**Pedestal desk for the home**

**Who and why**
- People who write, draw and keep papers at home want a traditional timber desk with a kneehole between two banks of drawers.
- It often stands in an upstairs room of an older house, and moves with its owner.

**Use**
- An A1 sheet lies flat on the top either way round; top at least 850 mm each way.
- Floor space, handles included: 1,100 x 1,100 mm at most.
- Kneehole at least 330 mm wide and 550 mm high, open right through.
- At least 150 litres in drawers. Every drawer takes A4 flat; at least one takes things 160 mm tall.
- All of a drawer's inside can be reached without taking the drawer out.
- A drawer holding 5 kg opens with 30 N or less.
- Two drawers lock, one of at least 25 litres. Neither can be reached from a neighbouring drawer or from the kneehole. Locked, they resist a 150 N tug.

**Strength**
- 900 N anywhere on the top (someone sits on it).
- Drawers filled at 0.5 kg a litre.
- A 350 N sideways shove at the top's edge doesn't make parts of the desk rock separately.

**Moving**
- Passes a 700 mm doorway; taken apart and rebuilt with hand tools.
- 65 kg at most, empty.

**Surroundings and looks**
- Heated in winter, damp in autumn: nothing splits or jams.
- The writing surface can be sanded and refinished.
- No metal fittings standing on the front.
- Home use; no office standard is claimed.

**Business**
- 120 a year, in batches.
- Cost to make: €900, of which €250 at most for materials and bought parts.
- The maker is a small joinery with the usual saws, planers, spindle moulder, lathe, CNC router, presses, veneering and spray booth. Timber and board merchants, ironmongers, metalworkers, glaziers and upholsterers are nearby.

---

**Getting it through the door**

The doorway decides the layout. A desk at any usual writing height is over 700 mm tall, and its top is at least 850 mm each way, so in one piece no side of it passes. I split it into two pedestals, 288 mm wide, and a top section 165 mm thick that bridges them.

Dowels alone would locate the sections, but a sideways shove would rock each pedestal on its own 288 mm base. I estimate the whole desk at 64.2 kg, or 630 N. Even with all that weight in the top section, the limit would be 630 x 288 / 615 = 295 N, under the 350 N asked. So I add four screws a pedestal, driven down from inside the top section. The desk then tips as one, at 630 x 475 / 780 = 384 N. Two screws are in the front rail and two halfway back, within an arm's reach through the top drawer openings.

**Widths and heights**

A4 is 210 mm wide. With 10 mm drawer sides and 0.75 mm gaps, a 244 mm opening leaves 222.5 mm inside. Two 22 mm side frames make the pedestal 288 mm. At 950 mm over the carcase, the kneehole is 374 mm.

The pedestal openings are 202, 156 and 119 mm high, over a 72 mm plinth. With three 22 mm rails the pedestal is 615 mm high, and so is the kneehole. The top section adds a 22 mm rail, 123 mm drawer openings and a 20 mm top: 780 mm.

**Wood that moves**

The top must stand sanding, so it is solid. Oak would do, but it is heavier and dearer; pine serves both the weight and the €250. I allow 1.1% swelling across the grain from 9% moisture.

A solid pedestal side with upright grain would grow 10 mm over its 920 mm depth and tear at any runner glued across it. I make each side a pine frame with two 6 mm plywood panels in grooves. The frame hardly changes in length, so runners can be glued to it. It also saves weight: a solid 22 mm side is 12.4 litres of pine, about 6.2 kg, and the framed one about 3.2 kg. All the plywood is poplar. Birch is about 0.2 kg a litre heavier, and 25 litres of it would take the desk to 69 kg, over the 65 allowed.

The top is five boards, glued edge to edge, with the grain along the width. Twelve screws hold it from below through the outer kickers, the strips that keep the top drawers level. The front row is fixed, 80 mm behind the carcase front; the other two rows ride in slots, so the top grows backwards and the lock's mortise at the front hardly shifts.

Drawer fronts swell in height: 1.3, 1.7 and 2.2 mm for fronts of 121, 153.5 and 198.5 mm. The gaps above them are 2, 2.5 and 3.5 mm.

**Reaching the back of a long drawer**

Full-extension metal slides would run easily when loaded. I reckon at least €20 a pair, so nine pairs take €180 of the €250. I use waxed pine runners instead.

On plain runners a drawer tips as it comes out, and its sides press up against the kicker. If the box filled the carcase, nothing would hold it by the time its back was in reach. So the sides are 890 mm long from the drawer's face, but the back stands 180 mm short of their ends. The inside is 678 mm long. It clears the overhanging top at 713 mm of travel, with 177 mm of the sides still in the carcase.

There the load's centre is 354 mm outside and the bearing on the kicker 162 mm inside, so the kicker takes 354 / 162 = 2.2 times the drawer's weight. With the back only 90 mm short of the ends, it would take 5.5 times. The nine drawers still hold 176 litres.

**Drawers, pulls and locks**

A nailed or screwed front relies on its fasteners each time it is pulled. Half-blind dovetails cannot part in that direction, and the router cuts them with a dovetail cutter. The tails are 12 mm long in a 20 mm front, which leaves 8 mm of clean face. Bottoms are 6 mm plywood, 8 mm up, so the 6 mm beech stop blocks on the rails pass beneath.

The pulls are oak cups with 17 mm of finger room behind an 8 mm lip, glued and held by two screws from inside. They are 146 mm long, and 166 mm on the wide centre drawer.

The centre and bottom right drawers get bought 64 mm drawer locks, whose bolts rise 8 mm. Across the gaps they enter the top by 6 mm and the rail above the deep drawer by 4.5 mm. I size for a 200 N tug: 200 / (16 x 4.5) = 2.8 MPa on the rail. A plywood dust board over the deep drawer and another under the centre one close the ways round the locks.

**Carrying a sitter**

The end boards and the two dividers stand directly over the pedestal sides, so load runs straight down. The top's widest clear span is the 374 mm between dividers. I size for 1,000 N in mid-span on the front board alone, 190 mm wide: 1,000 x 374 / 4 = 93,500 N·mm. Less the bolt's mortise, that gives about 7.6 MPa, modest for pine along the grain: grade C24 is rated at 24 MPa.

**Making 120 a year**

Moulds and dies don't pay at this number. Pine is sawn from planed stock, then grooved, mortised and tenoned on the router. Most grooves are 6.2 mm wide, so panels, tongues and side rail tenons share one size. Inside corners keep the cutter's radius or get reliefs. Plywood comes off the panel saw at stock thickness. The outside is lacquered; sliding faces are waxed. Locks, key, screws and dowels are bought, and a metalworker bends the wall brackets from 40 x 3 mm steel.

**Order of assembly**

1. Glue up each pedestal side: bottom rail, muntin (the middle upright), dry panels, top rail, stiles, then runners.
2. Fix stop blocks to the loose rails.
3. Join two sides with plinth, rails, back, bottom panel and, on the right, the dust board. Glue in the dowels.
4. Build the top section: rails, runners, dust board, dividers, back, ends, kickers. Screw on the top.
5. Lower it onto the pedestals and drive the eight screws. Screw the two wall brackets under the rear rail.
6. Glue up the drawers, fit pulls and locks, and slide them in.

**Against the brief**

- Top: met, 990 x 950 mm. Floor space: met, 990 x 970 mm with pulls and wall brackets.
- Kneehole: met, 374 x 615 mm, open through; 575 mm high under the wall brackets.
- Storage: met, 176 litres; 222.5 mm inside the narrowest drawer; 184 mm deep in the bottom ones.
- Full reach: met, at 713 mm.
- Opening force: missed. With 5 kg in a 3 kg drawer and friction of 0.2 it starts at 16 N, passes 30 N at about 520 mm and reaches about 84 N at full reach. That is the price of wooden runners. Rollers at the front rails and on the sides' rear ends must cut friction to 0.2 x 30 / 84 = 0.07; their room and cost have to be worked out, and the pull measured at full reach, since 0.07 only just gives 30 N.
- Locks: 27.8 litres in the larger drawer, met; closed off from neighbouring drawers and kneehole, met; tug to be tested.
- 900 N on the top and filled drawers: to be tested.
- Sideways shove: 384 N by sum, only 10% over and on an estimated weight. I estimate 160 N on each screw that is pulled; both are to be tested.
- Doorway: met, with sections 288 and 165 mm thick against 700 mm. Hand tools: met; a bit ratchet drives the eight 40 mm screws in the 103 mm under the kickers.
- Weight: 64.2 kg by estimate, under the 65 allowed, but without rollers and drawer stops. Long drawer sides and dust boards take up the margin. The 0.8 kg left for those parts is less than my estimate can be out, so the first desk must be weighed with everything fitted.
- Seasons: drawer gaps and top slots met. At the rear screws, 760 mm behind the fixed row, the top grows 8.4 mm, and the slots give 9.25 mm each way. Slots 4 mm shorter would give 7.25 mm, about 1 mm too little.
- Surface and front: met; the top is solid and its screw holes stop 4 mm below the surface; only keyholes show.
- Cost: not costed. Pine, wooden runners and the lack of tooling serve it.

Other weak spots: no drawer has an outward stop, so a hard pull brings it right out. Up to 17 kg could land on someone's feet, so each needs a stop at 713 mm that a hand can release. How it is released has to be worked out: at that point a drawer's back stands only 3 mm in front of the rails, too close for a hand to reach behind it. All nine, full and pulled out, would tip the desk forward: 108 kg with the drawers' own weight x 350 mm, against 44 kg x 460 mm. So two steel brackets under the rear rail tie the desk to the wall, with one wall screw each, driven from the kneehole. At 590 mm up, each screw takes (108 x 350 - 44 x 460) x 9.81 / (2 x 590) = 146 N, and the steel bends at 146 x 25 / 60 = 61 MPa, which is slight beside the 235 MPa or so at which mild steel yields. The instructions ask for screws and plugs that suit the wall, fitted before the drawers are filled; a desk left loose can still tip. The brackets leave 10 mm free behind the top, whose rear edge, 855 mm behind the fixed screws, moves back 9.4 mm. The centre drawer's lock deters casual hands only, since the top can be unscrewed through the unlocked top drawers. Those screws need heads that a common driver can't turn, unless the buyer, still to be asked, is content. The sockets leave small hidden voids behind the dovetails. At 780 mm the top is high for writing, and the kneehole is snug for a large person. The drawers over the knees account for only part of the height: shallower pedestal drawers could lower the top by 25 mm and still leave 550 mm under the wall brackets. Both points stay open until the buyer has tried the sizes.

I have yet to draw the rollers and the outward drawer stops into the model that follows, and won't release it until both are in, the cost is known, the buyer has answered and the desk has passed the tests listed above.

design.py (build123d, millimetres) builds the pieces and their assembly, and ends with product, the parts list, where each made piece names the folder of its shop programs. Its other words: bodies: what moves as one, the first standing still; joins: how the copies of a body hold; joints: a tree, each at 0 in the pose drawn; stops: copies that meet at the end of a range; order: each copy with the way it comes from, and how far; show: about six seconds of the product at work; carries: the load of its use; yearly: how many are made in a year; spec: the ratings, loads, sizes and flows of such a product. Part 1 of 2:

FILE: design.py
"""Pine twin-pedestal desk with nine drawers.

A board is built lying flat: X along the grain, Y across it, Z through it.
"""
from collections import Counter, namedtuple
from math import cos, radians, sin, tan

from build123d import *


# Carcase; the pedestals stand flush with the ends of the top section
WIDTH, DEPTH = 950, 920
STOCK = 22  # thickness of the planed frame timber; all pine is dried to 9 % moisture
PEDESTAL_W = 288
PLINTH_H = 72
DEEP_H, MIDDLE_H, UPPER_H, TOP_H = 202, 156, 119, 123  # drawer openings, from the floor up
STILE_W, TOP_RAIL_W, BOTTOM_RAIL_W = 60, 65, 80  # side frames; the muntin is as wide as a stile
EASE = 1.5  # radius on outer corners, drawer fronts, the pulls' lips and the top section's lower edges

# Joints
PLY = 6  # panels, and the tongues that share their grooves
PLAY, FLOAT = 0.2, 0.5  # across a glued joint; beyond a tenon, a tongue or a panel's edge
GROOVE_W, GROOVE_D = PLY + PLAY, 10
SHALLOW_D = 6  # grooves for kickers, dust boards and pedestal bottoms
TONGUE_L, SHORT_TONGUE_L = GROOVE_D - FLOAT, SHALLOW_D - FLOAT  # short, so that the shoulders close
RAIL_TENON, SLOT_R = 20, 30  # side rail tenons, in slot mortises that run out with the cutter's radius
FRONT_RAIL_W, TWIN_T, TWIN_L, TWIN_AT = 45, 8, 12, (11, 28)  # twin tenons: thickness, length, centres
SLOT_D, MORTISE_D = RAIL_TENON + FLOAT, TWIN_L + FLOAT
RELIEF_R = 2.5  # corner reliefs let a square tenon into a routed mortise
CORNER_R = 3  # inside corners of housings and the lock seat
RUNNER_H, HOUSING_D = 30, 4  # L section: its upstand lies flush with the stiles and guides the drawer
WEB_RAIL_W, WEB_SETBACK, LEDGE = 60, 12, 18  # frame under the top drawers
DIVIDER_SCREW_Y = 40
KICKER_W, KICKER_T, KICKER_SCREW_IN, KICKER_SLOT_W = 52, 20, 40, 6.5
DOWEL_D, DOWEL_L, DOWEL_GLUED_D, DOWEL_DRY_D = 10, 30, 10.1, 10.5  # the dry holes line the units up for their screws
FIXING_X, FIXING_LEDGE, FIXING_IN = 90, 32, 20  # four screws a pedestal: two in the front rail, two halfway back beside the drawer's track
STOP_L, STOP_W, STOP_T, STOP_IN = 40, 22, 6, 70

# Top
TOP_T, SIDE_OVERHANG, FRONT_OVERHANG, TOP_EASE, TOP_CORNER_R = 20, 20, 15, 2, 4
BOARDS = 5  # glued edge to edge and sanded flat before the top is sized
TOP_SCREW_PITCH, TOP_MOVEMENT = 380, 16  # fixed at the front row, in slots behind

# Wall brackets, under the rear long rail
WALL_GAP = 10  # behind the top, which moves back by 9.4 mm in a damp season
BRACKET_W, BRACKET_L, BRACKET_H, BRACKET_T, BRACKET_X = 40, 75, 40, 3, 120
BRACKET_SCREWS = (15, 35)  # in from the rail's back edge
WALL_SCREW_Z, WALL_SCREW_CLEAR = 25, 5.5

# Drawers
SIDE_GAP = 0.75
TOP_GAP, MIDDLE_GAP, DEEP_GAP = 2, 2.5, 3.5  # over a drawer, which swells by 1.1 % of its height in a damp season
DRAWER_L, FRONT_T, SIDE_T, BACK_T = 890, 20, 10, 12
BACK_IN = 180  # the sides run on past the back, and carry the drawer when all of its inside is out
LEAD_L, LEAD_H, LEAD_BEVEL = 15, 8, 20  # the sides' rear ends lead in under the kicker and past the muntin
BOTTOM_Z, DRAWER_GROOVE_D, BACK_DROP, BOTTOM_LAP = 8, 4, 6, 6
TAIL_L, TAIL_T, TAIL_NECK, TAIL_ANGLE = 12, 6, 12, 8  # half-blind dovetails
TAIL_FIRST, TAIL_PITCH, TAIL_RELIEF_R, SOCKET_R = 13, 26, 2, 4.5
PULL_L, CENTRE_PULL_L, PULL_H, PULL_T, PULL_R = 146, 166, 44, 25, 12
HOLLOW_H, HOLLOW_D, HOLLOW_R = 22, 17, 4  # finger room
PULL_SCREW_PITCH, PULL_SCREW_Y = 96, 28

# Seat of a 64 mm (2 1/2 in) cut drawer lock, 25 mm to pin
LOCK_W, LOCK_H, LOCK_PLATE_T, CASE_W, CASE_H, CASE_T = 64, 46, 1.5, 30, 40, 10
SELVEDGE_W = 12  # the plate's top flange, let into the drawer's top edge; the pin is measured from it
LOCK_SCREWS = [(x, y) for x in (-25, 25) for y in (-12, -36)]
BOLT_W, BOLT_T, THROW, STRIKE_L, STRIKE_W, STRIKE_D = 16, 4, 8, 24, 7, 9
BOLT_L, BOLT_HEEL, KEY_PIN_D = 12, 2, 3
KEY_STEM_D, KEY_L, KEY_BOW_D, KEY_BIT = 5, 35, 20, (10, 2, 5)
KEY_Y = 100  # the key is kept in the top right drawer, which has no lock

# Keyholes
TO_PIN, KEYHOLE_D, KEYHOLE_W, KEYHOLE_DROP = 25, 7, 4, 11

# Wood screws
Screw = namedtuple("Screw", "d length clear pilot")
FIXING, LONG = Screw(4, 40, 4.5, 2.8), Screw(4, 35, 4.5, 2.8)
SMALL, LOCK_SCREW = Screw(3, 20, 3.4, 2), Screw(3, 12, 3.4, 2)
WASHER_HEAD_D, WASHER_HEAD_T = 12, 2.5
TIP_ROOM = 1

# Sizes that follow
OPENING_W = PEDESTAL_W - 2 * STOCK
KNEEHOLE_W = WIDTH - 2 * PEDESTAL_W
PEDESTAL_X = (WIDTH - PEDESTAL_W) / 2
MIDDLE_Z = PLINTH_H + DEEP_H + STOCK
UPPER_Z = MIDDLE_Z + MIDDLE_H + STOCK
PEDESTAL_H = UPPER_Z + UPPER_H + STOCK
END_H = STOCK + TOP_H
TOP_Z, UNDER_TOP = PEDESTAL_H + STOCK, PEDESTAL_H + END_H
SHOULDER = (STOCK - PLY) / 2
SIDE_RAIL_L = DEPTH - 2 * STILE_W
MUNTIN_L = PEDESTAL_H - TOP_RAIL_W - BOTTOM_RAIL_W
MUNTIN_Z = BOTTOM_RAIL_W + MUNTIN_L / 2
BAY_W = (SIDE_RAIL_L - STILE_W) / 2
IN_GROOVES = 2 * TONGUE_L
RUNNER_L = DEPTH - 2 * (FRONT_RAIL_W + FLOAT)
RUNNER_Z = [z - STOCK for z in (PLINTH_H, MIDDLE_Z, UPPER_Z)]  # undersides
FLOOR_Z = RUNNER_Z[0] - PLY / 2  # middle of the pedestal's bottom panel
DUST_Y = FRONT_RAIL_W - SHORT_TONGUE_L
DUST_L = DEPTH - SHOULDER - PLY - FLOAT - DUST_Y  # from the lock rail's groove to the back panel
SILL_SCREW_Y, STOP_PILOT = FRONT_T + STOP_W / 2, SMALL.length - STOP_T + TIP_ROOM
SPAN, WEB_L = WIDTH - 2 * STOCK, DEPTH - 2 * WEB_RAIL_W
WIDE_RUNNER_W = LEDGE + STOCK + FIXING_LEDGE
KICKER_L = DEPTH - 2 * (STOCK + FLOAT)  # from just behind the drawer front to the back board
DIVIDER_X, DIVIDER_L = (KNEEHOLE_W + STOCK) / 2, DEPTH - STOCK
DIVIDER_SCREW_X = DEPTH / 2 - DIVIDER_SCREW_Y
TOP_L, TOP_W = WIDTH + 2 * SIDE_OVERHANG, DEPTH + 2 * FRONT_OVERHANG
WALL_Y = DEPTH + FRONT_OVERHANG + WALL_GAP
BOLT_Y = FRONT_T - CASE_T / 2
FLARE = TAIL_L * tan(radians(TAIL_ANGLE))
BACK_Y, BACK_Z = DRAWER_L - BACK_IN - BACK_T / 2, BOTTOM_Z + PLY
SIDE_L, SIDE_Y = DRAWER_L - FRONT_T + TAIL_L, FRONT_T - TAIL_L
BOTTOM_Y = FRONT_T - DRAWER_GROOVE_D + FLOAT
BOTTOM_L = DRAWER_L - BACK_IN + BOTTOM_LAP - BOTTOM_Y
BOTH = (-1, 1)
BAYS = [(-PEDESTAL_X, OPENING_W), (0, KNEEHOLE_W), (PEDESTAL_X, OPENING_W)]  # the three top openings: middle, width
# Each wall of the outer openings, and of the centre one: its x, and the way that it faces
WALLS, CENTRE_WALLS = ([(x - s * w / 2, s) for x, w in bays for s in (1, -1)] for bays in (BAYS[::2], BAYS[1:2]))
TOP_SCREWS = [(x + s * KICKER_SCREW_IN, DEPTH / 2 + k * TOP_SCREW_PITCH) for x, s in WALLS for k in (-1, 0, 1)]
RAIL_FIXINGS = [(x + s * FIXING_X, SILL_SCREW_Y) for x, w in BAYS[::2] for s in BOTH]
RUNNER_FIXINGS = [(x + s * FIXING_IN, DEPTH / 2) for x, s in WALLS]

Drawer = namedtuple("Drawer", "w h side_h lock")
TOP = Drawer(OPENING_W - 2 * SIDE_GAP, TOP_H - TOP_GAP, TOP_H - TOP_GAP - KICKER_T, False)
CENTRE = TOP._replace(w=KNEEHOLE_W - 2 * SIDE_GAP, lock=True)
UPPER, MIDDLE, DEEP = (TOP._replace(h=h, side_h=h) for h in (UPPER_H - TOP_GAP, MIDDLE_H - MIDDLE_GAP, DEEP_H - DEEP_GAP))
LOCKING = DEEP._replace(lock=True)

LOW = (Align.CENTER, Align.MIN, Align.MIN)
FOOT = (Align.CENTER, Align.CENTER, Align.MIN)
HEAD = (Align.CENTER, Align.CENTER, Align.MAX)


# ---------------------------------------------------------------- joinery

def trench(x, y, length, width, depth, face=STOCK):
    """A groove, housing or rebate in the upper face, centred on x, y."""
    with Locations((x, y, face)):
        Box(length, width, depth, align=HEAD, mode=Mode.SUBTRACT)


def edge_groove(y, length, depth=GROOVE_D):
    """The groove for a panel or tongue in the edge at y."""
    with Locations((0, y, STOCK / 2)):
        Box(length, 2 * depth, GROOVE_W, mode=Mode.SUBTRACT)


def stop_screws(opening=OPENING_W, x=0):
    """Where a drawer's two stops are screwed to the rail under it."""
    return [(x + s * (opening / 2 - STOP_IN), SILL_SCREW_Y) for s in BOTH]


def tenoned(length, width, tenon=TONGUE_L, thickness=PLY):
    """A rail of that length between its shoulders, with a tenon on each end."""
    Box(length, width, STOCK, align=LOW)
    with Locations((0, 0, (STOCK - thickness) / 2)):
        Box(length + 2 * tenon, width, thickness, align=LOW)


def mortise(length):
    """Outline of the mortise for a square tenon of that breadth."""
    with BuildSketch() as outline:
        Rectangle(length + PLAY, TWIN_T + PLAY)
        with GridLocations(length + PLAY - 2 * RELIEF_R, TWIN_T + PLAY, 2, 2):
            Circle(RELIEF_R)
    return outline.sketch


def other_hand(part):
    return mirror(part, Plane.XZ)


def panel(length, width):
    with BuildPart() as sheet:
        Box(length, width, PLY, align=FOOT)
    return sheet.part


# ---------------------------------------------------------------- pedestals

# Stile mortises: height, place across, breadth; those at the ends are open
MORTISES = [(z + STOCK / 2, y, STOCK) for z in RUNNER_Z[1:] for y in TWIN_AT]
MORTISES += [(PEDESTAL_H - STOCK / 2 + RELIEF_R * 2, y, STOCK + RELIEF_R * 4) for y in TWIN_AT]
MORTISES += [(PLINTH_H / 2 - RELIEF_R * 2, STOCK / 2, PLINTH_H + RELIEF_R * 4)]
# Stile housings for three runners and the kicker, which is open at the top: height, breadth
HOUSINGS = [(z + RUNNER_H / 2, RUNNER_H + PLAY) for z in RUNNER_Z]
HOUSINGS += [(PEDESTAL_H - RUNNER_H / 2 + CORNER_R, RUNNER_H + PLAY + 2 * CORNER_R)]
HOUSING_Y = FRONT_RAIL_W - CORNER_R


def stile(front):
    with BuildPart() as post:
        Box(PEDESTAL_H, STILE_W, STOCK, align=Align.MIN)
        fillet(post.edges().filter_by(Axis.X).group_by(Axis.Z)[0].sort_by(Axis.Y)[0], EASE)
        edge_groove(STILE_W, 2 * PEDESTAL_H)
        with BuildSketch(Plane.XY.offset(STOCK / 2)):  # slot mortises
            for x, rail in ((0, BOTTOM_RAIL_W), (PEDESTAL_H, TOP_RAIL_W)):
                with Locations((x, STILE_W - SLOT_D + SLOT_R)):
                    SlotCenterToCenter(2 * rail, 2 * SLOT_R)
        extrude(amount=GROOVE_W / 2, both=True, mode=Mode.SUBTRACT)
        with BuildSketch(Plane.XY.offset(STOCK)):
            for x, breadth in HOUSINGS:
                with Locations((x, HOUSING_Y)):
                    RectangleRounded(breadth, STILE_W, CORNER_R, align=(Align.CENTER, Align.MIN))
        extrude(amount=-HOUSING_D, mode=Mode.SUBTRACT)
        if front:
            for x, y, breadth in MORTISES:
                extrude(Pos(x, y, STOCK) * mortise(breadth), -MORTISE_D, mode=Mode.SUBTRACT)
        else:  # groove for the back
            trench(PEDESTAL_H / 2, STOCK / 2, PEDESTAL_H, GROOVE_W, GROOVE_D)
    return post.part


def make_right_front_stile():
    return stile(front=True)


def make_left_front_stile():
    return other_hand(stile(front=True))


def make_left_rear_stile():
    return stile(front=False)


def make_right_rear_stile():
    return other_hand(stile(front=False))


def side_rail(width, rebate_from):
    with BuildPart() as rail:
        tenoned(SIDE_RAIL_L, width, RAIL_TENON)
        edge_groove(width, DEPTH)
        trench(0, rebate_from + RUNNER_H / 2, DEPTH, RUNNER_H, HOUSING_D)  # takes a runner
    return rail.part


def make_top_side_rail():
    return side_rail(TOP_RAIL_W, 0)


def make_bottom_side_rail():
    return side_rail(BOTTOM_RAIL_W, RUNNER_Z[0])


def make_muntin():
    with BuildPart() as muntin:
        tenoned(MUNTIN_L, STILE_W)
        for y in (0, STILE_W):
            edge_groove(y, PEDESTAL_H)
        for z, breadth in HOUSINGS[1:3]:
            trench(z - MUNTIN_Z, STILE_W / 2, breadth, STILE_W, HOUSING_D)
    return muntin.part


def make_side_panel():
    return panel(MUNTIN_L + IN_GROOVES, BAY_W + IN_GROOVES)


def runner(ledge):
    with BuildPart() as strip:
        Box(RUNNER_L, RUNNER_H, HOUSING_D + ledge, align=LOW)
        trench(0, (STOCK + RUNNER_H) / 2, RUNNER_L, RUNNER_H - STOCK, ledge, HOUSING_D + ledge)
    return strip.part


def make_runner():
    return runner(LEDGE)


def make_grooved_runner():
    with BuildPart() as strip:  # carries the dust board
        add(runner(LEDGE))
        trench(0, STOCK / 2, RUNNER_L, GROOVE_W, SHALLOW_D, HOUSING_D + LEDGE)
    return strip.part


def make_top_runner():
    with BuildPart() as strip:  # turned over: the upper drawer's kicker, to which the top section is screwed
        add(runner(FIXING_LEDGE))
        with Locations(Plane.XZ.shift_origin((0, 0, HOUSING_D + FIXING_IN))):
            Hole(FIXING.pilot / 2)
    return strip.part


def make_dust_board():
    return panel(DUST_L, OPENING_W - 2 * (LEDGE - SHORT_TONGUE_L))  # shuts the locking drawer off from the one above


def front_rail():
    with BuildPart() as rail:
        Box(OPENING_W, FRONT_RAIL_W, STOCK, align=LOW)
        with Locations(*[(0, y) for y in TWIN_AT]):
            Box(OPENING_W + 2 * TWIN_L, TWIN_T, STOCK, align=FOOT)
    return rail.part


def make_drawer_rail():
    with BuildPart() as rail:
        add(front_rail())
        with Locations(*[(x, y, STOCK) for x, y in stop_screws()]):
            Hole(SMALL.pilot / 2, STOP_PILOT)
    return rail.part


def make_lock_rail():
    with BuildPart() as rail:
        add(make_drawer_rail())
        edge_groove(FRONT_RAIL_W, OPENING_W, SHALLOW_D)  # for the dust board
        with BuildSketch(), Locations((0, BOLT_Y)):  # takes the lock's bolt
            SlotOverall(STRIKE_L, STRIKE_W)
        extrude(amount=STRIKE_D, mode=Mode.SUBTRACT)
    return rail.part


def make_top_front_rail():
    with BuildPart() as rail:
        add(front_rail())
        with Locations((0, STOCK / 2, STOCK)):  # for a 10 mm dowel
            Hole(DOWEL_GLUED_D / 2, DOWEL_L / 2)
        with Locations(*[(s * FIXING_X, SILL_SCREW_Y) for s in BOTH]):
            Hole(FIXING.pilot / 2)
    return rail.part


def make_plinth():
    with BuildPart() as plinth:
        tenoned(OPENING_W, PLINTH_H, TWIN_L, TWIN_T)
        trench(0, FLOOR_Z, OPENING_W, GROOVE_W, SHALLOW_D)  # for the bottom panel
    return plinth.part


def make_plinth_rail():
    with BuildPart() as rail:  # carries the deep drawer's stops
        Box(OPENING_W - 2 * FLOAT, FRONT_RAIL_W - STOCK, STOCK, align=LOW)
        with Locations(*[(x, y - STOCK, STOCK) for x, y in stop_screws()]):
            Hole(SMALL.pilot / 2, STOP_PILOT)
    return rail.part


def make_top_back_rail():
    with BuildPart() as rail:
        tenoned(OPENING_W, TOP_RAIL_W)
        edge_groove(TOP_RAIL_W, PEDESTAL_W)
        with Locations(Plane.XZ.shift_origin((0, 0, STOCK / 2))):  # for a 10 mm dowel
            Hole(DOWEL_GLUED_D / 2, DOWEL_L / 2)
    return rail.part


def make_bottom_back_rail():
    with BuildPart() as rail:
        tenoned(OPENING_W, BOTTOM_RAIL_W)
        edge_groove(BOTTOM_RAIL_W, PEDESTAL_W)
        trench(0, FLOOR_Z, OPENING_W, GROOVE_W, SHALLOW_D)
    return rail.part


def make_back_panel():
    return panel(MUNTIN_L + IN_GROOVES, OPENING_W + IN_GROOVES)


def make_bottom_panel():
    return panel(DEPTH - 2 * (STOCK - SHALLOW_D + FLOAT), OPENING_W - 2 * FLOAT)


def make_drawer_stop():
    with BuildPart() as stop:
        Box(STOP_L, STOP_W, STOP_T, align=HEAD)
        CounterSinkHole(SMALL.clear / 2, SMALL.d, counter_sink_angle=90)
    return stop.part


# ---------------------------------------------------------------- top section

WEB_GROOVE_L = DEPTH - 2 * WEB_SETBACK + GROOVE_W
KICKER_GROOVE_L = KICKER_L + GROOVE_W
BACK_TONGUE_X = DEPTH / 2 - STOCK + PLY / 2


def make_left_end():
    with BuildPart() as end:
        Box(DEPTH, END_H, STOCK, align=LOW)
        fillet(end.faces().sort_by(Axis.Z)[0].edges().sort_by(Axis.Y)[:-1], EASE)
        for y, length, depth in ((STOCK / 2, WEB_GROOVE_L, GROOVE_D), (END_H - KICKER_T / 2, KICKER_GROOVE_L, SHALLOW_D)):
            with BuildSketch(Plane.XY.offset(STOCK)), Locations((0, y)):  # for the rails and the kicker
                SlotOverall(length, GROOVE_W)
            extrude(amount=-depth, mode=Mode.SUBTRACT)
        trench(BACK_TONGUE_X, END_H / 2 + STOCK / 2, GROOVE_W, END_H, GROOVE_D)
    return end.part


def make_right_end():
    return other_hand(make_left_end())


def long_rail():
    with BuildPart() as rail:  # underside up
        tenoned(SPAN, WEB_RAIL_W)
        fillet(rail.edges().filter_by(Axis.X).group_by(Axis.Z)[-1].sort_by(Axis.Y)[0], EASE)
        edge_groove(WEB_RAIL_W, WIDTH)
        for s in BOTH:
            trench(s * (SPAN + GROOVE_D) / 2, WEB_SETBACK / 2, GROOVE_D, WEB_SETBACK, STOCK)
            with Locations((s * PEDESTAL_X, STOCK / 2, STOCK)):
                Hole(DOWEL_DRY_D / 2, DOWEL_L / 2 + TIP_ROOM)
            with Locations((s * DIVIDER_X, DIVIDER_SCREW_Y, STOCK)):
                CounterSinkHole(LONG.clear / 2, LONG.d, counter_sink_angle=90)
    return rail.part


def make_long_rail():
    with BuildPart() as rail:
        add(long_rail())
        with Locations(*[Plane.YX.shift_origin((*at, 0)) for x, w in BAYS for at in stop_screws(w, x)]):
            Hole(SMALL.pilot / 2, STOP_PILOT)
        with Locations(*[Plane.YX.shift_origin((*at, 0)) for at in RAIL_FIXINGS]):
            CounterSinkHole(FIXING.clear / 2, FIXING.d, counter_sink_angle=90)
    return rail.part


def make_rear_long_rail():
    with BuildPart() as rail:
        add(long_rail())
        with Locations(*[(s * BRACKET_X, y, STOCK) for s in BOTH for y in BRACKET_SCREWS]):
            Hole(SMALL.pilot / 2, SMALL.length - BRACKET_T + TIP_ROOM)
    return rail.part


def web_runner(width):
    with BuildPart() as strip:
        tenoned(WEB_L, width)
        with Locations((0, width - FIXING_LEDGE + FIXING_IN, STOCK)):
            CounterSinkHole(FIXING.clear / 2, FIXING.d, counter_sink_angle=90)
    return strip.part


def make_narrow_runner():
    return web_runner(FIXING_LEDGE)


def make_wide_runner():
    with BuildPart() as strip:
        add(web_runner(WIDE_RUNNER_W))
        edge_groove(0, DEPTH, SHALLOW_D)  # for the dust board
    return strip.part


def make_centre_dust_board():
    return panel(WEB_L + IN_GROOVES, KNEEHOLE_W - 2 * (LEDGE - SHORT_TONGUE_L))  # shuts the centre drawer off from the kneehole

def make_divider():
    with BuildPart() as divider:  # runs the whole depth, guides two drawers and bears the top
        with Locations((-STOCK / 2, 0)):
            Box(DIVIDER_L, TOP_H, STOCK, align=LOW)
        with Locations((DEPTH / 2 - STOCK + TONGUE_L / 2, 0, SHOULDER)):
            Box(TONGUE_L, TOP_H, PLY, align=LOW)
        for z in (0, STOCK - SHALLOW_D):
            with BuildSketch(Plane.XY.offset(z)), Locations((0, TOP_H - KICKER_T / 2)):
                SlotOverall(KICKER_GROOVE_L, GROOVE_W)
            extrude(amount=SHALLOW_D, mode=Mode.SUBTRACT)
        with Locations(*[Plane.XZ.shift_origin((s * DIVIDER_SCREW_X, 0, STOCK / 2)) for s in BOTH]):
            Hole(LONG.pilot / 2, LONG.length - STOCK + TIP_ROOM)
    return divider.part


def make_back_board():
    with BuildPart() as back:
        Box(SPAN, TOP_H, STOCK, align=LOW)
        with Locations((0, 0, STOCK - PLY)):
            Box(SPAN + 2 * TONGUE_L, TOP_H, PLY, align=LOW)
        for s in BOTH:
            trench(s * DIVIDER_X, TOP_H / 2, GROOVE_W, TOP_H, GROOVE_D)
    return back.part


def kicker(width):
    with BuildPart() as strip:  # holds a top drawer level
        Box(KICKER_L, width, KICKER_T, align=LOW)
        with Locations((0, -SHORT_TONGUE_L, (KICKER_T - PLY) / 2)):
            Box(KICKER_L, SHORT_TONGUE_L, PLY, align=LOW)
    return strip.part


def make_centre_kicker():
    return kicker(LEDGE)


def make_kicker():
    with BuildPart() as strip:  # also holds the top down
        add(kicker(KICKER_W))
        with BuildSketch():
            with Locations((-TOP_SCREW_PITCH, KICKER_SCREW_IN)):
                Circle(LONG.clear / 2)
            with Locations((0, KICKER_SCREW_IN), (TOP_SCREW_PITCH, KICKER_SCREW_IN)):
                SlotCenterToCenter(TOP_MOVEMENT, KICKER_SLOT_W)
        extrude(amount=KICKER_T, mode=Mode.SUBTRACT)
    return strip.part

def make_top():
    with BuildPart() as top:  # underside up; a panel of joined boards, worked as one after gluing
        with Locations(*[(0, n * TOP_W / BOARDS) for n in range(BOARDS)]):
            Box(TOP_L, TOP_W / BOARDS, TOP_T, align=LOW)
        fillet(top.edges().filter_by(Axis.Z), TOP_CORNER_R)
        fillet(top.faces().filter_by(Axis.Z).edges(), TOP_EASE)
        with Locations(*[(x, FRONT_OVERHANG + y, TOP_T) for x, y in TOP_SCREWS]):
            Hole(LONG.pilot / 2, LONG.length - KICKER_T + TIP_ROOM)
        with BuildSketch(Plane.XY.offset(TOP_T)), Locations((0, FRONT_OVERHANG + BOLT_Y)):  # takes the lock's bolt
            SlotOverall(STRIKE_L, STRIKE_W)
        extrude(amount=-STRIKE_D, mode=Mode.SUBTRACT)
    return top.part


# ---------------------------------------------------------------- drawers

def tails(drawer):
    """Heights of the dovetails, evenly spaced."""
    spread = drawer.side_h - 2 * TAIL_FIRST
    gaps = round(spread / TAIL_PITCH)
    return [TAIL_FIRST + k * spread / gaps for k in range(gaps + 1)]


def tail_gap(pitch):
    """What is cut away between two tails; its corners are relieved for the pin."""
    half, slope = (pitch - TAIL_NECK + PLAY) / 2, radians(90 - TAIL_ANGLE) / 2
    with BuildSketch() as gap:
        Polygon((-TAIL_L, 2 * FLARE - half), (TAIL_L, -half), (TAIL_L, half), (-TAIL_L, half - 2 * FLARE), align=None)
        with Locations(*[(TAIL_L - TAIL_RELIEF_R * cos(slope), s * (half - TAIL_RELIEF_R * sin(slope))) for s in BOTH]):
            Circle(TAIL_RELIEF_R + PLAY / 4)
    return gap.sketch


def pull_screws(drawer):
    return [(s * PULL_SCREW_PITCH / 2, (drawer.h - PULL_H) / 2 + PULL_SCREW_Y) for s in BOTH]


def keyhole():
    with BuildSketch() as outline:
        Circle(KEYHOLE_D / 2)
        with Locations((0, -KEYHOLE_DROP / 2)):
            SlotOverall(KEYHOLE_DROP, KEYHOLE_W, rotation=90)
    return outline.sketch


def drawer_front(drawer):
    with BuildPart() as front:
        Box(drawer.w, drawer.h, FRONT_T, align=LOW)
        fillet(front.faces().sort_by(Axis.Z)[0].edges(), EASE)
        trench(0, BOTTOM_Z + PLY / 2, drawer.w, GROOVE_W, DRAWER_GROOVE_D, FRONT_T)
        with BuildSketch(Plane.XY.offset(FRONT_T - TAIL_L)):  # dovetail sockets
            with Locations(*[(s * drawer.w / 2, y) for s in BOTH for y in tails(drawer)]):
                RectangleRounded(2 * SIDE_T, TAIL_NECK + 2 * FLARE, SOCKET_R)
        extrude(amount=TAIL_L, taper=TAIL_ANGLE, mode=Mode.SUBTRACT)
        with Locations(*[(x, y, FRONT_T) for x, y in pull_screws(drawer)]):
            CounterSinkHole(LONG.clear / 2, LONG.d, counter_sink_angle=90)
        if drawer.lock:  # seat of the cut drawer lock
            for w, h, depth in ((LOCK_W, LOCK_H, LOCK_PLATE_T), (CASE_W, CASE_H, CASE_T)):
                with BuildSketch(Plane.XY.offset(FRONT_T)), Locations((0, drawer.h)):
                    RectangleRounded(w + 2 * PLAY, 2 * (h + PLAY), CORNER_R)
                extrude(amount=-depth, mode=Mode.SUBTRACT)
            with BuildSketch(Plane.XZ.offset(-drawer.h)), Locations((0, FRONT_T)):
                RectangleRounded(LOCK_W + 2 * PLAY, 2 * (SELVEDGE_W + PLAY), CORNER_R)
            extrude(amount=LOCK_PLATE_T, mode=Mode.SUBTRACT)
            with Locations(*[(x, drawer.h + y, FRONT_T) for x, y in LOCK_SCREWS]):
                Hole(LOCK_SCREW.pilot / 2, LOCK_SCREW.length + TIP_ROOM)
            extrude(Pos(0, drawer.h - TO_PIN) * keyhole(), FRONT_T, mode=Mode.SUBTRACT)
    return front.part


def drawer_side(drawer):
    heights = tails(drawer)
    pitch = heights[1] - heights[0]
    with BuildPart() as side:  # the left one
        with BuildSketch(Plane.XZ):
            Polygon((0, 0), (SIDE_L - SIDE_T * tan(radians(LEAD_BEVEL)), 0), (SIDE_L, SIDE_T), (0, SIDE_T), align=None)
        extrude(amount=-drawer.side_h)
        trench(TAIL_L / 2, drawer.side_h / 2, TAIL_L, drawer.side_h, SIDE_T - TAIL_T, SIDE_T)  # its shoulder covers the sockets
        trench(SIDE_L / 2, BOTTOM_Z + PLY / 2, SIDE_L, GROOVE_W, DRAWER_GROOVE_D, SIDE_T)
        trench(BACK_Y - SIDE_Y, BACK_Z + drawer.side_h / 2, BACK_T + PLAY, drawer.side_h, DRAWER_GROOVE_D, SIDE_T)
        with BuildSketch():
            with Locations(*[(0, y - pitch / 2) for y in [*heights, heights[-1] + pitch]]):
                add(tail_gap(pitch))
            with Locations((SIDE_L, drawer.side_h)):
                Polygon((0, 0), (-LEAD_L, 0), (0, -LEAD_H), align=None)
        extrude(amount=SIDE_T, mode=Mode.SUBTRACT)
    return side.part


def housed_width(drawer):
    return drawer.w - 2 * (SIDE_T - DRAWER_GROOVE_D)


def drawer_back(drawer):
    with BuildPart() as back:
        Box(housed_width(drawer), drawer.side_h - BACK_Z - BACK_DROP, BACK_T, align=LOW)
        with Locations(Plane.XZ.shift_origin((0, 0, BACK_T / 2))):
            Hole(SMALL.pilot / 2, SMALL.length - PLY + TIP_ROOM)
    return back.part


def drawer_bottom(drawer):
    with BuildPart() as bottom:  # underside up
        Box(BOTTOM_L, housed_width(drawer) - 2 * FLOAT, PLY, align=(Align.MIN, Align.CENTER, Align.MIN))
        with Locations((BACK_Y - BOTTOM_Y, 0, PLY)):
            CounterSinkHole(SMALL.clear / 2, SMALL.d, counter_sink_angle=90)
    return bottom.part


def pull(length):
    straight = length - 2 * PULL_H
    with BuildPart() as cup:
        with BuildSketch():
            SlotCenterToCenter(straight, 2 * PULL_H)
        extrude(amount=PULL_T)
        fillet(cup.faces().sort_by(Axis.Z)[-1].edges(), PULL_R)
        with BuildPart(mode=Mode.SUBTRACT) as hollow:
            with BuildSketch():
                SlotCenterToCenter(straight, 2 * HOLLOW_H)
            extrude(amount=HOLLOW_D)
            fillet(hollow.faces().sort_by(Axis.Z)[-1].edges(), HOLLOW_R)
        split(bisect_by=Plane.XZ, keep=Keep.BOTTOM)
        fillet(cup.faces().sort_by(Axis.Y)[0].edges().filter_by_position(Axis.Z, EASE, PULL_T + EASE), EASE)
        with Locations(*[Plane.YX.shift_origin((s * PULL_SCREW_PITCH / 2, PULL_SCREW_Y, 0)) for s in BOTH]):
            Hole(LONG.pilot / 2, LONG.length - FRONT_T + TIP_ROOM)
    return cup.part


def make_top_drawer_front(): return drawer_front(TOP)
def make_centre_drawer_front(): return drawer_front(CENTRE)
def make_upper_drawer_front(): return drawer_front(UPPER)
def make_middle_drawer_front(): return drawer_front(MIDDLE)
def make_deep_drawer_front(): return drawer_front(DEEP)
def make_locking_drawer_front(): return drawer_front(LOCKING)
def make_top_drawer_left_side(): return drawer_side(TOP)
def make_upper_drawer_left_side(): return drawer_side(UPPER)
def make_middle_drawer_left_side(): return drawer_side(MIDDLE)
def make_deep_drawer_left_side(): return drawer_side(DEEP)
def make_top_drawer_right_side(): return other_hand(drawer_side(TOP))
def make_upper_drawer_right_side(): return other_hand(drawer_side(UPPER))
def make_middle_drawer_right_side(): return other_hand(drawer_side(MIDDLE))
def make_deep_drawer_right_side(): return other_hand(drawer_side(DEEP))
def make_top_drawer_back(): return drawer_back(TOP)
def make_centre_drawer_back(): return drawer_back(CENTRE)
def make_upper_drawer_back(): return drawer_back(UPPER)
def make_middle_drawer_back(): return drawer_back(MIDDLE)
def make_deep_drawer_back(): return drawer_back(DEEP)
def make_drawer_bottom(): return drawer_bottom(TOP)
def make_centre_drawer_bottom(): return drawer_bottom(CENTRE)
def make_pull(): return pull(PULL_L)
def make_centre_pull(): return pull(CENTRE_PULL_L)


# ---------------------------------------------------------------- bought parts

def bolt_outline(play, throw):
    with BuildSketch() as outline:
        with Locations((0, -BOLT_L)):
            Rectangle(BOLT_W + play, BOLT_L, align=(Align.CENTER, Align.MIN))
            Rectangle(BOLT_W + 2 * BOLT_HEEL + play, BOLT_HEEL + throw, align=(Align.CENTER, Align.MIN))
    return outline.sketch


def make_lock_case():
    """Origin at the top of the plate's outer face."""
    with BuildPart() as case:  # its levers and their springs are left out
        with BuildSketch(Plane.XZ):
            RectangleRounded(LOCK_W, 2 * SELVEDGE_W, CORNER_R)
        extrude(amount=LOCK_PLATE_T)
        split(bisect_by=Plane.XY, keep=Keep.BOTTOM)
        for w, h, depth in ((LOCK_W, LOCK_H, LOCK_PLATE_T), (CASE_W, CASE_H, CASE_T)):
            with BuildSketch():
                RectangleRounded(w, 2 * h, CORNER_R)
            extrude(amount=-depth)
        split(bisect_by=Plane.XZ)
        with Locations(*LOCK_SCREWS):
            CounterSinkHole(LOCK_SCREW.clear / 2, LOCK_SCREW.d, counter_sink_angle=90)
        extrude(Pos(0, 0, -CASE_T / 2) * bolt_outline(PLAY, THROW), (BOLT_T + PLAY) / 2, both=True, mode=Mode.SUBTRACT)
        with BuildSketch(Plane.XY.offset(-CASE_T)), Locations((0, -TO_PIN)):
            add(keyhole())
            Circle(KEY_PIN_D / 2, mode=Mode.SUBTRACT)
        extrude(amount=CASE_T - LOCK_PLATE_T, mode=Mode.SUBTRACT)
    return case.part


def make_lock_bolt():
    with BuildPart() as bolt:
        extrude(Pos(0, 0, -CASE_T / 2) * bolt_outline(0, 0), BOLT_T / 2, both=True)
    return bolt.part


def make_key():
    with BuildPart() as key:
        Cylinder(KEY_STEM_D / 2, KEY_L, align=FOOT)
        Box(*KEY_BIT, align=(Align.MIN, Align.CENTER, Align.MIN))
        with Locations(Plane.XZ.shift_origin((0, 0, KEY_L + KEY_BOW_D / 2 - KEY_STEM_D / 2))):
            Cylinder(KEY_BOW_D / 2, KEY_STEM_D)
            Hole(KEY_BOW_D / 2 - KEY_PIN_D)
        Hole((KEY_PIN_D + PLAY) / 2, CASE_T)
    return key.part


def make_wall_bracket():
    with BuildPart() as bracket:  # underside up, its origin at the wall
        Box(BRACKET_W, BRACKET_L, BRACKET_T, align=LOW)
        Box(BRACKET_W, BRACKET_T, BRACKET_H, align=LOW)
        with Locations(*[(0, y + WALL_Y - DEPTH, BRACKET_T) for y in BRACKET_SCREWS]):
            CounterSinkHole(SMALL.clear / 2, SMALL.d, counter_sink_angle=90)
        with Locations(Plane.XZ.shift_origin((0, 0, WALL_SCREW_Z))):  # for the screw into the wall
            Hole(WALL_SCREW_CLEAR / 2)
    return bracket.part


def make_dowel():
    with BuildPart() as dowel:
        Cylinder(DOWEL_D / 2, DOWEL_L)
        chamfer(dowel.edges().filter_by(GeomType.CIRCLE), 1)
    return dowel.part


def wood_screw(screw, washer_head=False):
    r, point = screw.d / 2, 1.2 * screw.d
    head = [(r, 0), (WASHER_HEAD_D / 2, 0), (WASHER_HEAD_D / 2, 1), (r, WASHER_HEAD_T), (0, WASHER_HEAD_T)] if washer_head else [(r, -r), (2 * r, 0), (0, 0)]
    with BuildPart() as body:
        with BuildSketch(Plane.XZ):
            Polygon((0, -screw.length), (r, point - screw.length), *head, align=None)
        revolve(axis=Axis.Z)
    return body.part


# ---------------------------------------------------------------- assembly

X, Y, Z = Vector(1, 0, 0), Vector(0, 1, 0), Vector(0, 0, 1)
PEDESTALS = (-PEDESTAL_X, PEDESTAL_X)
FRAMES = [(x - s * PEDESTAL_W / 2, s) for x in PEDESTALS for s in (1, -1)]  # outer face, and the way inward
DRAWERS = {
    "top left drawer": (TOP, -PEDESTAL_X, TOP_Z), "centre drawer": (CENTRE, 0, TOP_Z), "top right drawer": (TOP, PEDESTAL_X, TOP_Z),
    "upper left drawer": (UPPER, -PEDESTAL_X, UPPER_Z), "upper right drawer": (UPPER, PEDESTAL_X, UPPER_Z),
    "middle left drawer": (MIDDLE, -PEDESTAL_X, MIDDLE_Z), "middle right drawer": (MIDDLE, PEDESTAL_X, MIDDLE_Z),
    "deep left drawer": (DEEP, -PEDESTAL_X, PLINTH_H), "deep right drawer": (LOCKING, PEDESTAL_X, PLINTH_H),
}
NARROW = (TOP, UPPER, MIDDLE, DEEP, LOCKING)


def lay(x, y, z, across, up):
    """Puts a board's origin at x, y, z, with its Y along across and its Z along up."""
    return Location(Plane((x, y, z), across.cross(up), up))


def in_drawers(place, piece, *kinds):
    """A copy in each drawer of those kinds, at each place that place(drawer) gives."""
    return [Pos(x, 0, z) * spot * piece for d, x, z in DRAWERS.values() if d in (kinds or (*NARROW, CENTRE)) for spot in place(d)]


def at_front(d): return [lay(0, 0, 0, Z, Y)]
def at_left(d): return [lay(-d.w / 2, SIDE_Y, 0, Z, X)]
def at_right(d): return [lay(d.w / 2, SIDE_Y, 0, -Z, -X)]
def at_back(d): return [lay(0, BACK_Y - BACK_T / 2, BACK_Z, Z, Y)]
def at_bottom(d): return [lay(0, BOTTOM_Y, BACK_Z, X, -Z)]
def at_pull(d): return [lay(0, 0, (d.h - PULL_H) / 2, Z, -Y)]
def at_lock(d): return [lay(0, FRONT_T, d.h, Z, Y)]
def at_stops(d): return [Pos(x, y, STOP_T) for x, y in stop_screws(d.w + 2 * SIDE_GAP)]
def at_pull_screws(d): return [lay(x, FRONT_T, z, Z, Y) for x, z in pull_screws(d)]
def at_bottom_screw(d): return [lay(0, BACK_Y, BOTTOM_Z, Y, -Z)]
def at_lock_screws(d): return [lay(x, FRONT_T, d.h + z, Z, Y) for x, z in LOCK_SCREWS]
def at_runner(x, s, z): return lay(x + s * (STOCK - HOUSING_D), DEPTH / 2, z, Z if z in RUNNER_Z else -Z, s * X)
def at_kicker(x, s): return lay(x, DEPTH / 2, UNDER_TOP - (s < 0) * KICKER_T, s * X, -s * Z)


def each(piece, places):
    return [place * piece for place in places]


if __name__ == "__main__":
    long_screw, small_screw = wood_screw(LONG), wood_screw(SMALL)
    assembly = Compound(children=[
        *each(make_left_front_stile(), [lay(x, 0, 0, -Y, X) for x, s in FRAMES[::2]]),  # Left front stile
        *each(make_right_front_stile(), [lay(x, 0, 0, Y, -X) for x, s in FRAMES[1::2]]),  # Right front stile
        *each(make_left_rear_stile(), [lay(x, DEPTH, 0, -Y, X) for x, s in FRAMES[::2]]),  # Left rear stile
        *each(make_right_rear_stile(), [lay(x, DEPTH, 0, Y, -X) for x, s in FRAMES[1::2]]),  # Right rear stile
        *each(make_top_side_rail(), [lay(x, DEPTH / 2, PEDESTAL_H, -Z, s * X) for x, s in FRAMES]),  # Top side rail
        *each(make_bottom_side_rail(), [lay(x, DEPTH / 2, 0, Z, s * X) for x, s in FRAMES]),  # Bottom side rail
        *each(make_muntin(), [lay(x, (DEPTH + s * STILE_W) / 2, MUNTIN_Z, -s * Y, s * X) for x, s in FRAMES]),  # Muntin
        *each(make_side_panel(), [lay(x + s * SHOULDER, (DEPTH + k * (BAY_W + STILE_W)) / 2, MUNTIN_Z, Y, s * X) for x, s in FRAMES for k in BOTH]),  # Side panel
        *each(make_runner(), [at_runner(x, s, z) for x, s in FRAMES for z in (RUNNER_Z if x < 0 else RUNNER_Z[::2])]),  # Runner
        *each(make_grooved_runner(), [at_runner(x, s, RUNNER_Z[1]) for x, s in FRAMES[2:]]),  # Grooved runner
        *each(make_top_runner(), [at_runner(x, s, PEDESTAL_H) for x, s in FRAMES]),  # Top runner
        lay(PEDESTAL_X, DUST_Y + DUST_L / 2, RUNNER_Z[1] + SHOULDER, -X, Z) * make_dust_board(),  # Dust board-1
        *each(make_drawer_rail(), [Pos(-PEDESTAL_X, 0, RUNNER_Z[1]), *[Pos(x, 0, RUNNER_Z[2]) for x in PEDESTALS]]),  # Drawer rail
        Pos(PEDESTAL_X, 0, RUNNER_Z[1]) * make_lock_rail(),  # Lock rail-1
        *each(make_top_front_rail(), [Pos(x, 0, PEDESTAL_H - STOCK) for x in PEDESTALS]),  # Top front rail
        *each(make_plinth(), [lay(x, 0, 0, Z, Y) for x in PEDESTALS]),  # Plinth
        *each(make_plinth_rail(), [Pos(x, STOCK, RUNNER_Z[0]) for x in PEDESTALS]),  # Plinth rail
        *each(make_top_back_rail(), [lay(x, DEPTH, PEDESTAL_H, -Z, -Y) for x in PEDESTALS]),  # Top back rail
        *each(make_bottom_back_rail(), [lay(x, DEPTH, 0, Z, -Y) for x in PEDESTALS]),  # Bottom back rail
        *each(make_back_panel(), [lay(x, DEPTH - SHOULDER, MUNTIN_Z, X, -Y) for x in PEDESTALS]),  # Back panel
        *each(make_bottom_panel(), [lay(x, DEPTH / 2, FLOOR_Z - PLY / 2, X, Z) for x in PEDESTALS]),  # Bottom panel
        *each(make_dowel(), [Pos(x, y, PEDESTAL_H) for x in PEDESTALS for y in (STOCK / 2, DEPTH - STOCK / 2)]),  # Dowel
        lay(-WIDTH / 2, DEPTH / 2, PEDESTAL_H, Z, X) * make_left_end(),  # Left end-1
        lay(WIDTH / 2, DEPTH / 2, PEDESTAL_H, -Z, -X) * make_right_end(),  # Right end-1
        lay(0, 0, TOP_Z, Y, -Z) * make_long_rail(),  # Long rail-1
        lay(0, DEPTH, TOP_Z, -Y, -Z) * make_rear_long_rail(),  # Rear long rail-1
        *each(make_narrow_runner(), [lay(s * SPAN / 2, DEPTH / 2, PEDESTAL_H, -s * X, Z) for s in BOTH]),  # Narrow runner
        *each(make_wide_runner(), [lay(s * (KNEEHOLE_W / 2 - LEDGE), DEPTH / 2, PEDESTAL_H, s * X, Z) for s in BOTH]),  # Wide runner

        lay(0, DEPTH / 2, PEDESTAL_H + SHOULDER, X, Z) * make_centre_dust_board(),  # Centre dust board-1
        *each(make_divider(), [lay(s * DIVIDER_X - STOCK / 2, DEPTH / 2, TOP_Z, Z, X) for s in BOTH]),  # Divider
        lay(0, DEPTH, TOP_Z, Z, -Y) * make_back_board(),  # Back board-1
        *each(make_kicker(), [at_kicker(x, s) for x, s in WALLS]),  # Kicker
        *each(make_centre_kicker(), [at_kicker(x, s) for x, s in CENTRE_WALLS]),  # Centre kicker
        lay(0, -FRONT_OVERHANG, UNDER_TOP + TOP_T, Y, -Z) * make_top(),  # Top-1
        *each(long_screw, [lay(s * DIVIDER_X, DEPTH / 2 + k * DIVIDER_SCREW_X, PEDESTAL_H, Y, -Z) for s in BOTH for k in BOTH]),  # Divider screw
        *each(wood_screw(LONG, washer_head=True), [lay(x, y, UNDER_TOP - KICKER_T, Y, -Z) for x, y in TOP_SCREWS]),  # Top screw
        *each(wood_screw(FIXING), [Pos(x, y, TOP_Z) for x, y in RAIL_FIXINGS + RUNNER_FIXINGS]),  # Fixing screw
        *each(make_wall_bracket(), [lay(s * BRACKET_X, WALL_Y, PEDESTAL_H, -Y, -Z) for s in BOTH]),  # Wall bracket
        *each(small_screw, [lay(s * BRACKET_X, DEPTH - y, PEDESTAL_H - BRACKET_T, Y, -Z) for s in BOTH for y in BRACKET_SCREWS]),  # Bracket screw
        *in_drawers(at_stops, make_drawer_stop()),  # Drawer stop
        *in_drawers(at_stops, small_screw),  # Stop screw
        *in_drawers(at_front, make_top_drawer_front(), TOP),  # Top drawer front
        *in_drawers(at_front, make_centre_drawer_front(), CENTRE),  # Centre drawer front
        *in_drawers(at_front, make_upper_drawer_front(), UPPER),  # Upper drawer front
        *in_drawers(at_front, make_middle_drawer_front(), MIDDLE),  # Middle drawer front
        *in_drawers(at_front, make_deep_drawer_front(), DEEP),  # Deep drawer front
        *in_drawers(at_front, make_locking_drawer_front(), LOCKING),  # Locking drawer front
        *in_drawers(at_left, make_top_drawer_left_side(), TOP, CENTRE),  # Top drawer left side
        *in_drawers(at_left, make_upper_drawer_left_side(), UPPER),  # Upper drawer left side
        *in_drawers(at_left, make_middle_drawer_left_side(), MIDDLE),  # Middle drawer left side
        *in_drawers(at_left, make_deep_drawer_left_side(), DEEP, LOCKING),  # Deep drawer left side
        *in_drawers(at_right, make_top_drawer_right_side(), TOP, CENTRE),  # Top drawer right side
        *in_drawers(at_right, make_upper_drawer_right_side(), UPPER),  # Upper drawer right side
        *in_drawers(at_right, make_middle_drawer_right_side(), MIDDLE),  # Middle drawer right side
        *in_drawers(at_right, make_deep_drawer_right_side(), DEEP, LOCKING),  # Deep drawer right side
        *in_drawers(at_back, make_top_drawer_back(), TOP),  # Top drawer back
        *in_drawers(at_back, make_centre_drawer_back(), CENTRE),  # Centre drawer back
        *in_drawers(at_back, make_upper_drawer_back(), UPPER),  # Upper drawer back
        *in_drawers(at_back, make_middle_drawer_back(), MIDDLE),  # Middle drawer back
        *in_drawers(at_back, make_deep_drawer_back(), DEEP, LOCKING),  # Deep drawer back

        *in_drawers(at_bottom, make_drawer_bottom(), *NARROW),  # Drawer bottom
        *in_drawers(at_bottom, make_centre_drawer_bottom(), CENTRE),  # Centre drawer bottom
        *in_drawers(at_pull, make_pull(), *NARROW),  # Pull
        *in_drawers(at_pull, make_centre_pull(), CENTRE),  # Centre pull
        *in_drawers(at_pull_screws, long_screw),  # Pull screw
        *in_drawers(at_bottom_screw, small_screw),  # Bottom screw
        *in_drawers(at_lock, make_lock_case(), CENTRE, LOCKING),  # Lock case
        *in_drawers(at_lock, make_lock_bolt(), CENTRE, LOCKING),  # Lock bolt
        *in_drawers(at_lock_screws, wood_screw(LOCK_SCREW), CENTRE, LOCKING),  # Lock screw
        lay(PEDESTAL_X, KEY_Y, TOP_Z + BACK_Z + KEY_STEM_D / 2, Z, X) * make_key(),  # Key-1
    ])


# ---------------------------------------------------------------- product

# The frame is three units, dowelled and screwed together without glue so that they can be carried apart
joins, joints, stops, bodies, count = [], [], [], {"frame": []}, Counter()


def take(piece, n=None):
    """Names of the next copies of a piece."""
    count[piece] += n or 1
    return [f"{piece}-{count[piece] - k}" for k in reversed(range(n))] if n else f"{piece}-{count[piece]}"


def glue(these, those):
    joins.extend([a, b, "glue"] for a in these for b in those)


def put(copies, way=None, travel=40):
    return {"put": copies, "from": list(way), "travel": travel} if way else {"put": copies}


SILLS = dict(zip(DRAWERS, ["Long rail-1"] * 3 + ["Drawer rail-2", "Drawer rail-3", "Drawer rail-1", "Lock rail-1", "Plinth rail-1", "Plinth rail-2"]))
BLOCKS = {name: take("Drawer stop", 2) for name in DRAWERS}


def sill(rail):
    """Glues and screws the drawer stops to a rail while it is still loose."""
    blocks = [block for name in DRAWERS if SILLS[name] == rail for block in BLOCKS[name]]
    glue(blocks, [rail])
    return {"group": f"{rail} with stops", "steps": [put([rail]), put(blocks, Z), put([b.replace("Drawer stop", "Stop screw") for b in blocks], Z)]}


def side_frame(name, hand, inward, middle_runner):
    """Glues up one side of a pedestal: its group, its two stiles and its lowest runner. The panels stay dry."""
    stiles = [take(f"{hand} front stile"), take(f"{hand} rear stile")]
    top, bottom, muntin = take("Top side rail"), take("Bottom side rail"), take("Muntin")
    runners = [take(piece) for piece in ("Runner", middle_runner, "Runner", "Top runner")]
    glue([top, bottom], [*stiles, muntin])
    glue(runners, stiles)
    joins.extend([a, b, "glue"] for a, b in zip(runners, (bottom, muntin, muntin, top)))
    steps = [put([bottom]), put([muntin], Z), put(take("Side panel", 2), Z, PEDESTAL_H), put([top], Z),
             put(stiles[:1], -Y), put(stiles[1:], Y), put(runners, inward)]
    return {"group": name, "steps": steps}, stiles, runners[0]


def pedestal(name, rails, locking=False):
    middle_runner = "Grooved runner" if locking else "Runner"
    left, left_stiles, left_runner = side_frame(f"{name}, left side", "Left", X, middle_runner)
    right, right_stiles, right_runner = side_frame(f"{name}, right side", "Right", -X, middle_runner)
    top, plinth, plinth_rail, floor = take("Top front rail"), take("Plinth"), take("Plinth rail"), take("Bottom panel")
    back_rails, dowels = [take("Top back rail"), take("Bottom back rail")], take("Dowel", 2)
    sills, panels = [sill(rail) for rail in (*rails, plinth_rail)], [take("Back panel"), floor] + ([take("Dust board")] if locking else [])
    glue([*rails, top, plinth], [left_stiles[0], right_stiles[0]])
    glue(back_rails, [left_stiles[1], right_stiles[1]])
    glue([plinth_rail], [plinth])
    glue([floor], [left_runner, right_runner])
    glue(dowels[:1], [top])
    glue(dowels[1:], back_rails[:1])
    steps = [left, right, *sills, put([f"@{left['group']}"]), put([top, plinth, *back_rails], X),
             *[put([copy], X, PEDESTAL_W) for copy in (*[f"@{group['group']}" for group in sills], *panels)],
             put([f"@{right['group']}"], X), put(dowels, Z)]
    return {"group": name, "steps": steps}


def top_section():
    ends, rails, dividers = ["Left end-1", "Right end-1"], [take("Long rail"), take("Rear long rail")], take("Divider", 2)
    narrow, wide, back, front = take("Narrow runner", 2), take("Wide runner", 2), take("Back board"), sill(rails[0])
    kickers, walls = take("Kicker", len(WALLS)) + take("Centre kicker", len(CENTRE_WALLS)), [ends[0], *dividers, ends[1], *dividers]
    glue(rails, [*ends, *narrow, *wide])
    glue([back], [*ends, *dividers, rails[1]])
    joins.extend([a, b, "glue"] for a, b in (*zip(narrow, ends), *zip(wide, dividers), *zip(kickers, walls)))
    steps = [front, put([f"@{front['group']}"]), put(narrow + wide, Y), put([take("Centre dust board")], Y, DEPTH), put(rails[1:], Y),
             put(dividers, Z), put(take("Divider screw", 4), -Z), put([back], Y), put(ends[:1], -X), put(ends[1:], X),
             *[{"put": [copy], "path": [[s * GROOVE_D, 0, 0], [0, 0, 2 * KICKER_T]]} for copy, (x, s) in zip(kickers, WALLS + CENTRE_WALLS)],
             put([take("Top")], Z), put(take("Top screw", len(TOP_SCREWS)), -Z, END_H + LONG.length)]
    return {"group": "top section", "steps": steps}


def drawer(name):
    """Glues up one drawer, and slides it in."""
    kind, x, z = DRAWERS[name]
    front = take({TOP: "Top", CENTRE: "Centre", UPPER: "Upper", MIDDLE: "Middle", DEEP: "Deep", LOCKING: "Locking"}[kind] + " drawer front")
    size, wide = name.split()[0].title(), kind == CENTRE
    sides = [take(f"{'Top' if wide else size} drawer {hand} side") for hand in ("left", "right")]
    back, bottom = take(f"{size} drawer back"), take("Centre drawer bottom" if wide else "Drawer bottom")
    cup = take("Centre pull" if wide else "Pull")
    glue(sides, [front, back, bottom])
    glue([cup, bottom], [front])
    steps = [put([front]), put(sides[:1], -X), put([bottom], X, KNEEHOLE_W), put([back], X), put(sides[1:], X),
             put([take("Bottom screw")], -Z), put([cup], -Y), put(take("Pull screw", 2), Y)]
    bodies[name] = [copy for step in steps for copy in step["put"]]
    joints.append({"name": name, "type": "slide", "on": "frame", "moves": name, "at": [x, 0, z], "axis": list(-Y),
                   "range": [0, DRAWER_L], "comes_out": True})  # it pulls right out for moving the desk; friction keeps it where it is left
    stops.append({"joint": name, "at": 0, "between": [front, BLOCKS[name][0]]})
    if kind.lock:
        case, bolt, screws, lock = take("Lock case"), take("Lock bolt"), take("Lock screw", len(LOCK_SCREWS)), f"{name} bolt"
        steps += [put([case, bolt], Y), put(screws, Y)]
        bodies[name] += [case, *screws]
        bodies[lock] = [bolt]
        joints.append({"name": lock, "type": "slide", "on": name, "moves": lock, "at": [x, BOLT_Y, z + kind.h], "axis": list(Z),
                       "range": [0, THROW], "holds_by": [case, bolt]})  # the key throws the bolt and the lock's levers hold it
        stops.extend({"joint": lock, "at": at, "between": [bolt, case]} for at in (0, THROW))
    if name == "top right drawer":
        steps.append(put(["Key-1"], Z, TOP_H))
        bodies[name].append("Key-1")
        joins.append(["Key-1", bottom, "rests"])
    return [{"group": name, "steps": steps}, put([f"@{name}"], -Y, DRAWER_L + FRONT_OVERHANG + PULL_T)]


order = [pedestal("left pedestal", ["Drawer rail-1", "Drawer rail-2"]), pedestal("right pedestal", ["Lock rail-1", "Drawer rail-3"], locking=True),
         top_section(), put(["@left pedestal"]), put(["@right pedestal"], X), put(["@top section"], Z),
         put(take("Fixing screw", len(RAIL_FIXINGS + RUNNER_FIXINGS)), Z, FIXING.length + TIP_ROOM),  # with a bit ratchet, through the top drawers' openings
         put(take("Wall bracket", 2), -Z), put(take("Bracket screw", 2 * len(BRACKET_SCREWS)), -Z),
         *[step for name in DRAWERS for step in drawer(name)]]

LOCK = "cut drawer lock 64 mm, 2 levers, 25 mm to pin"
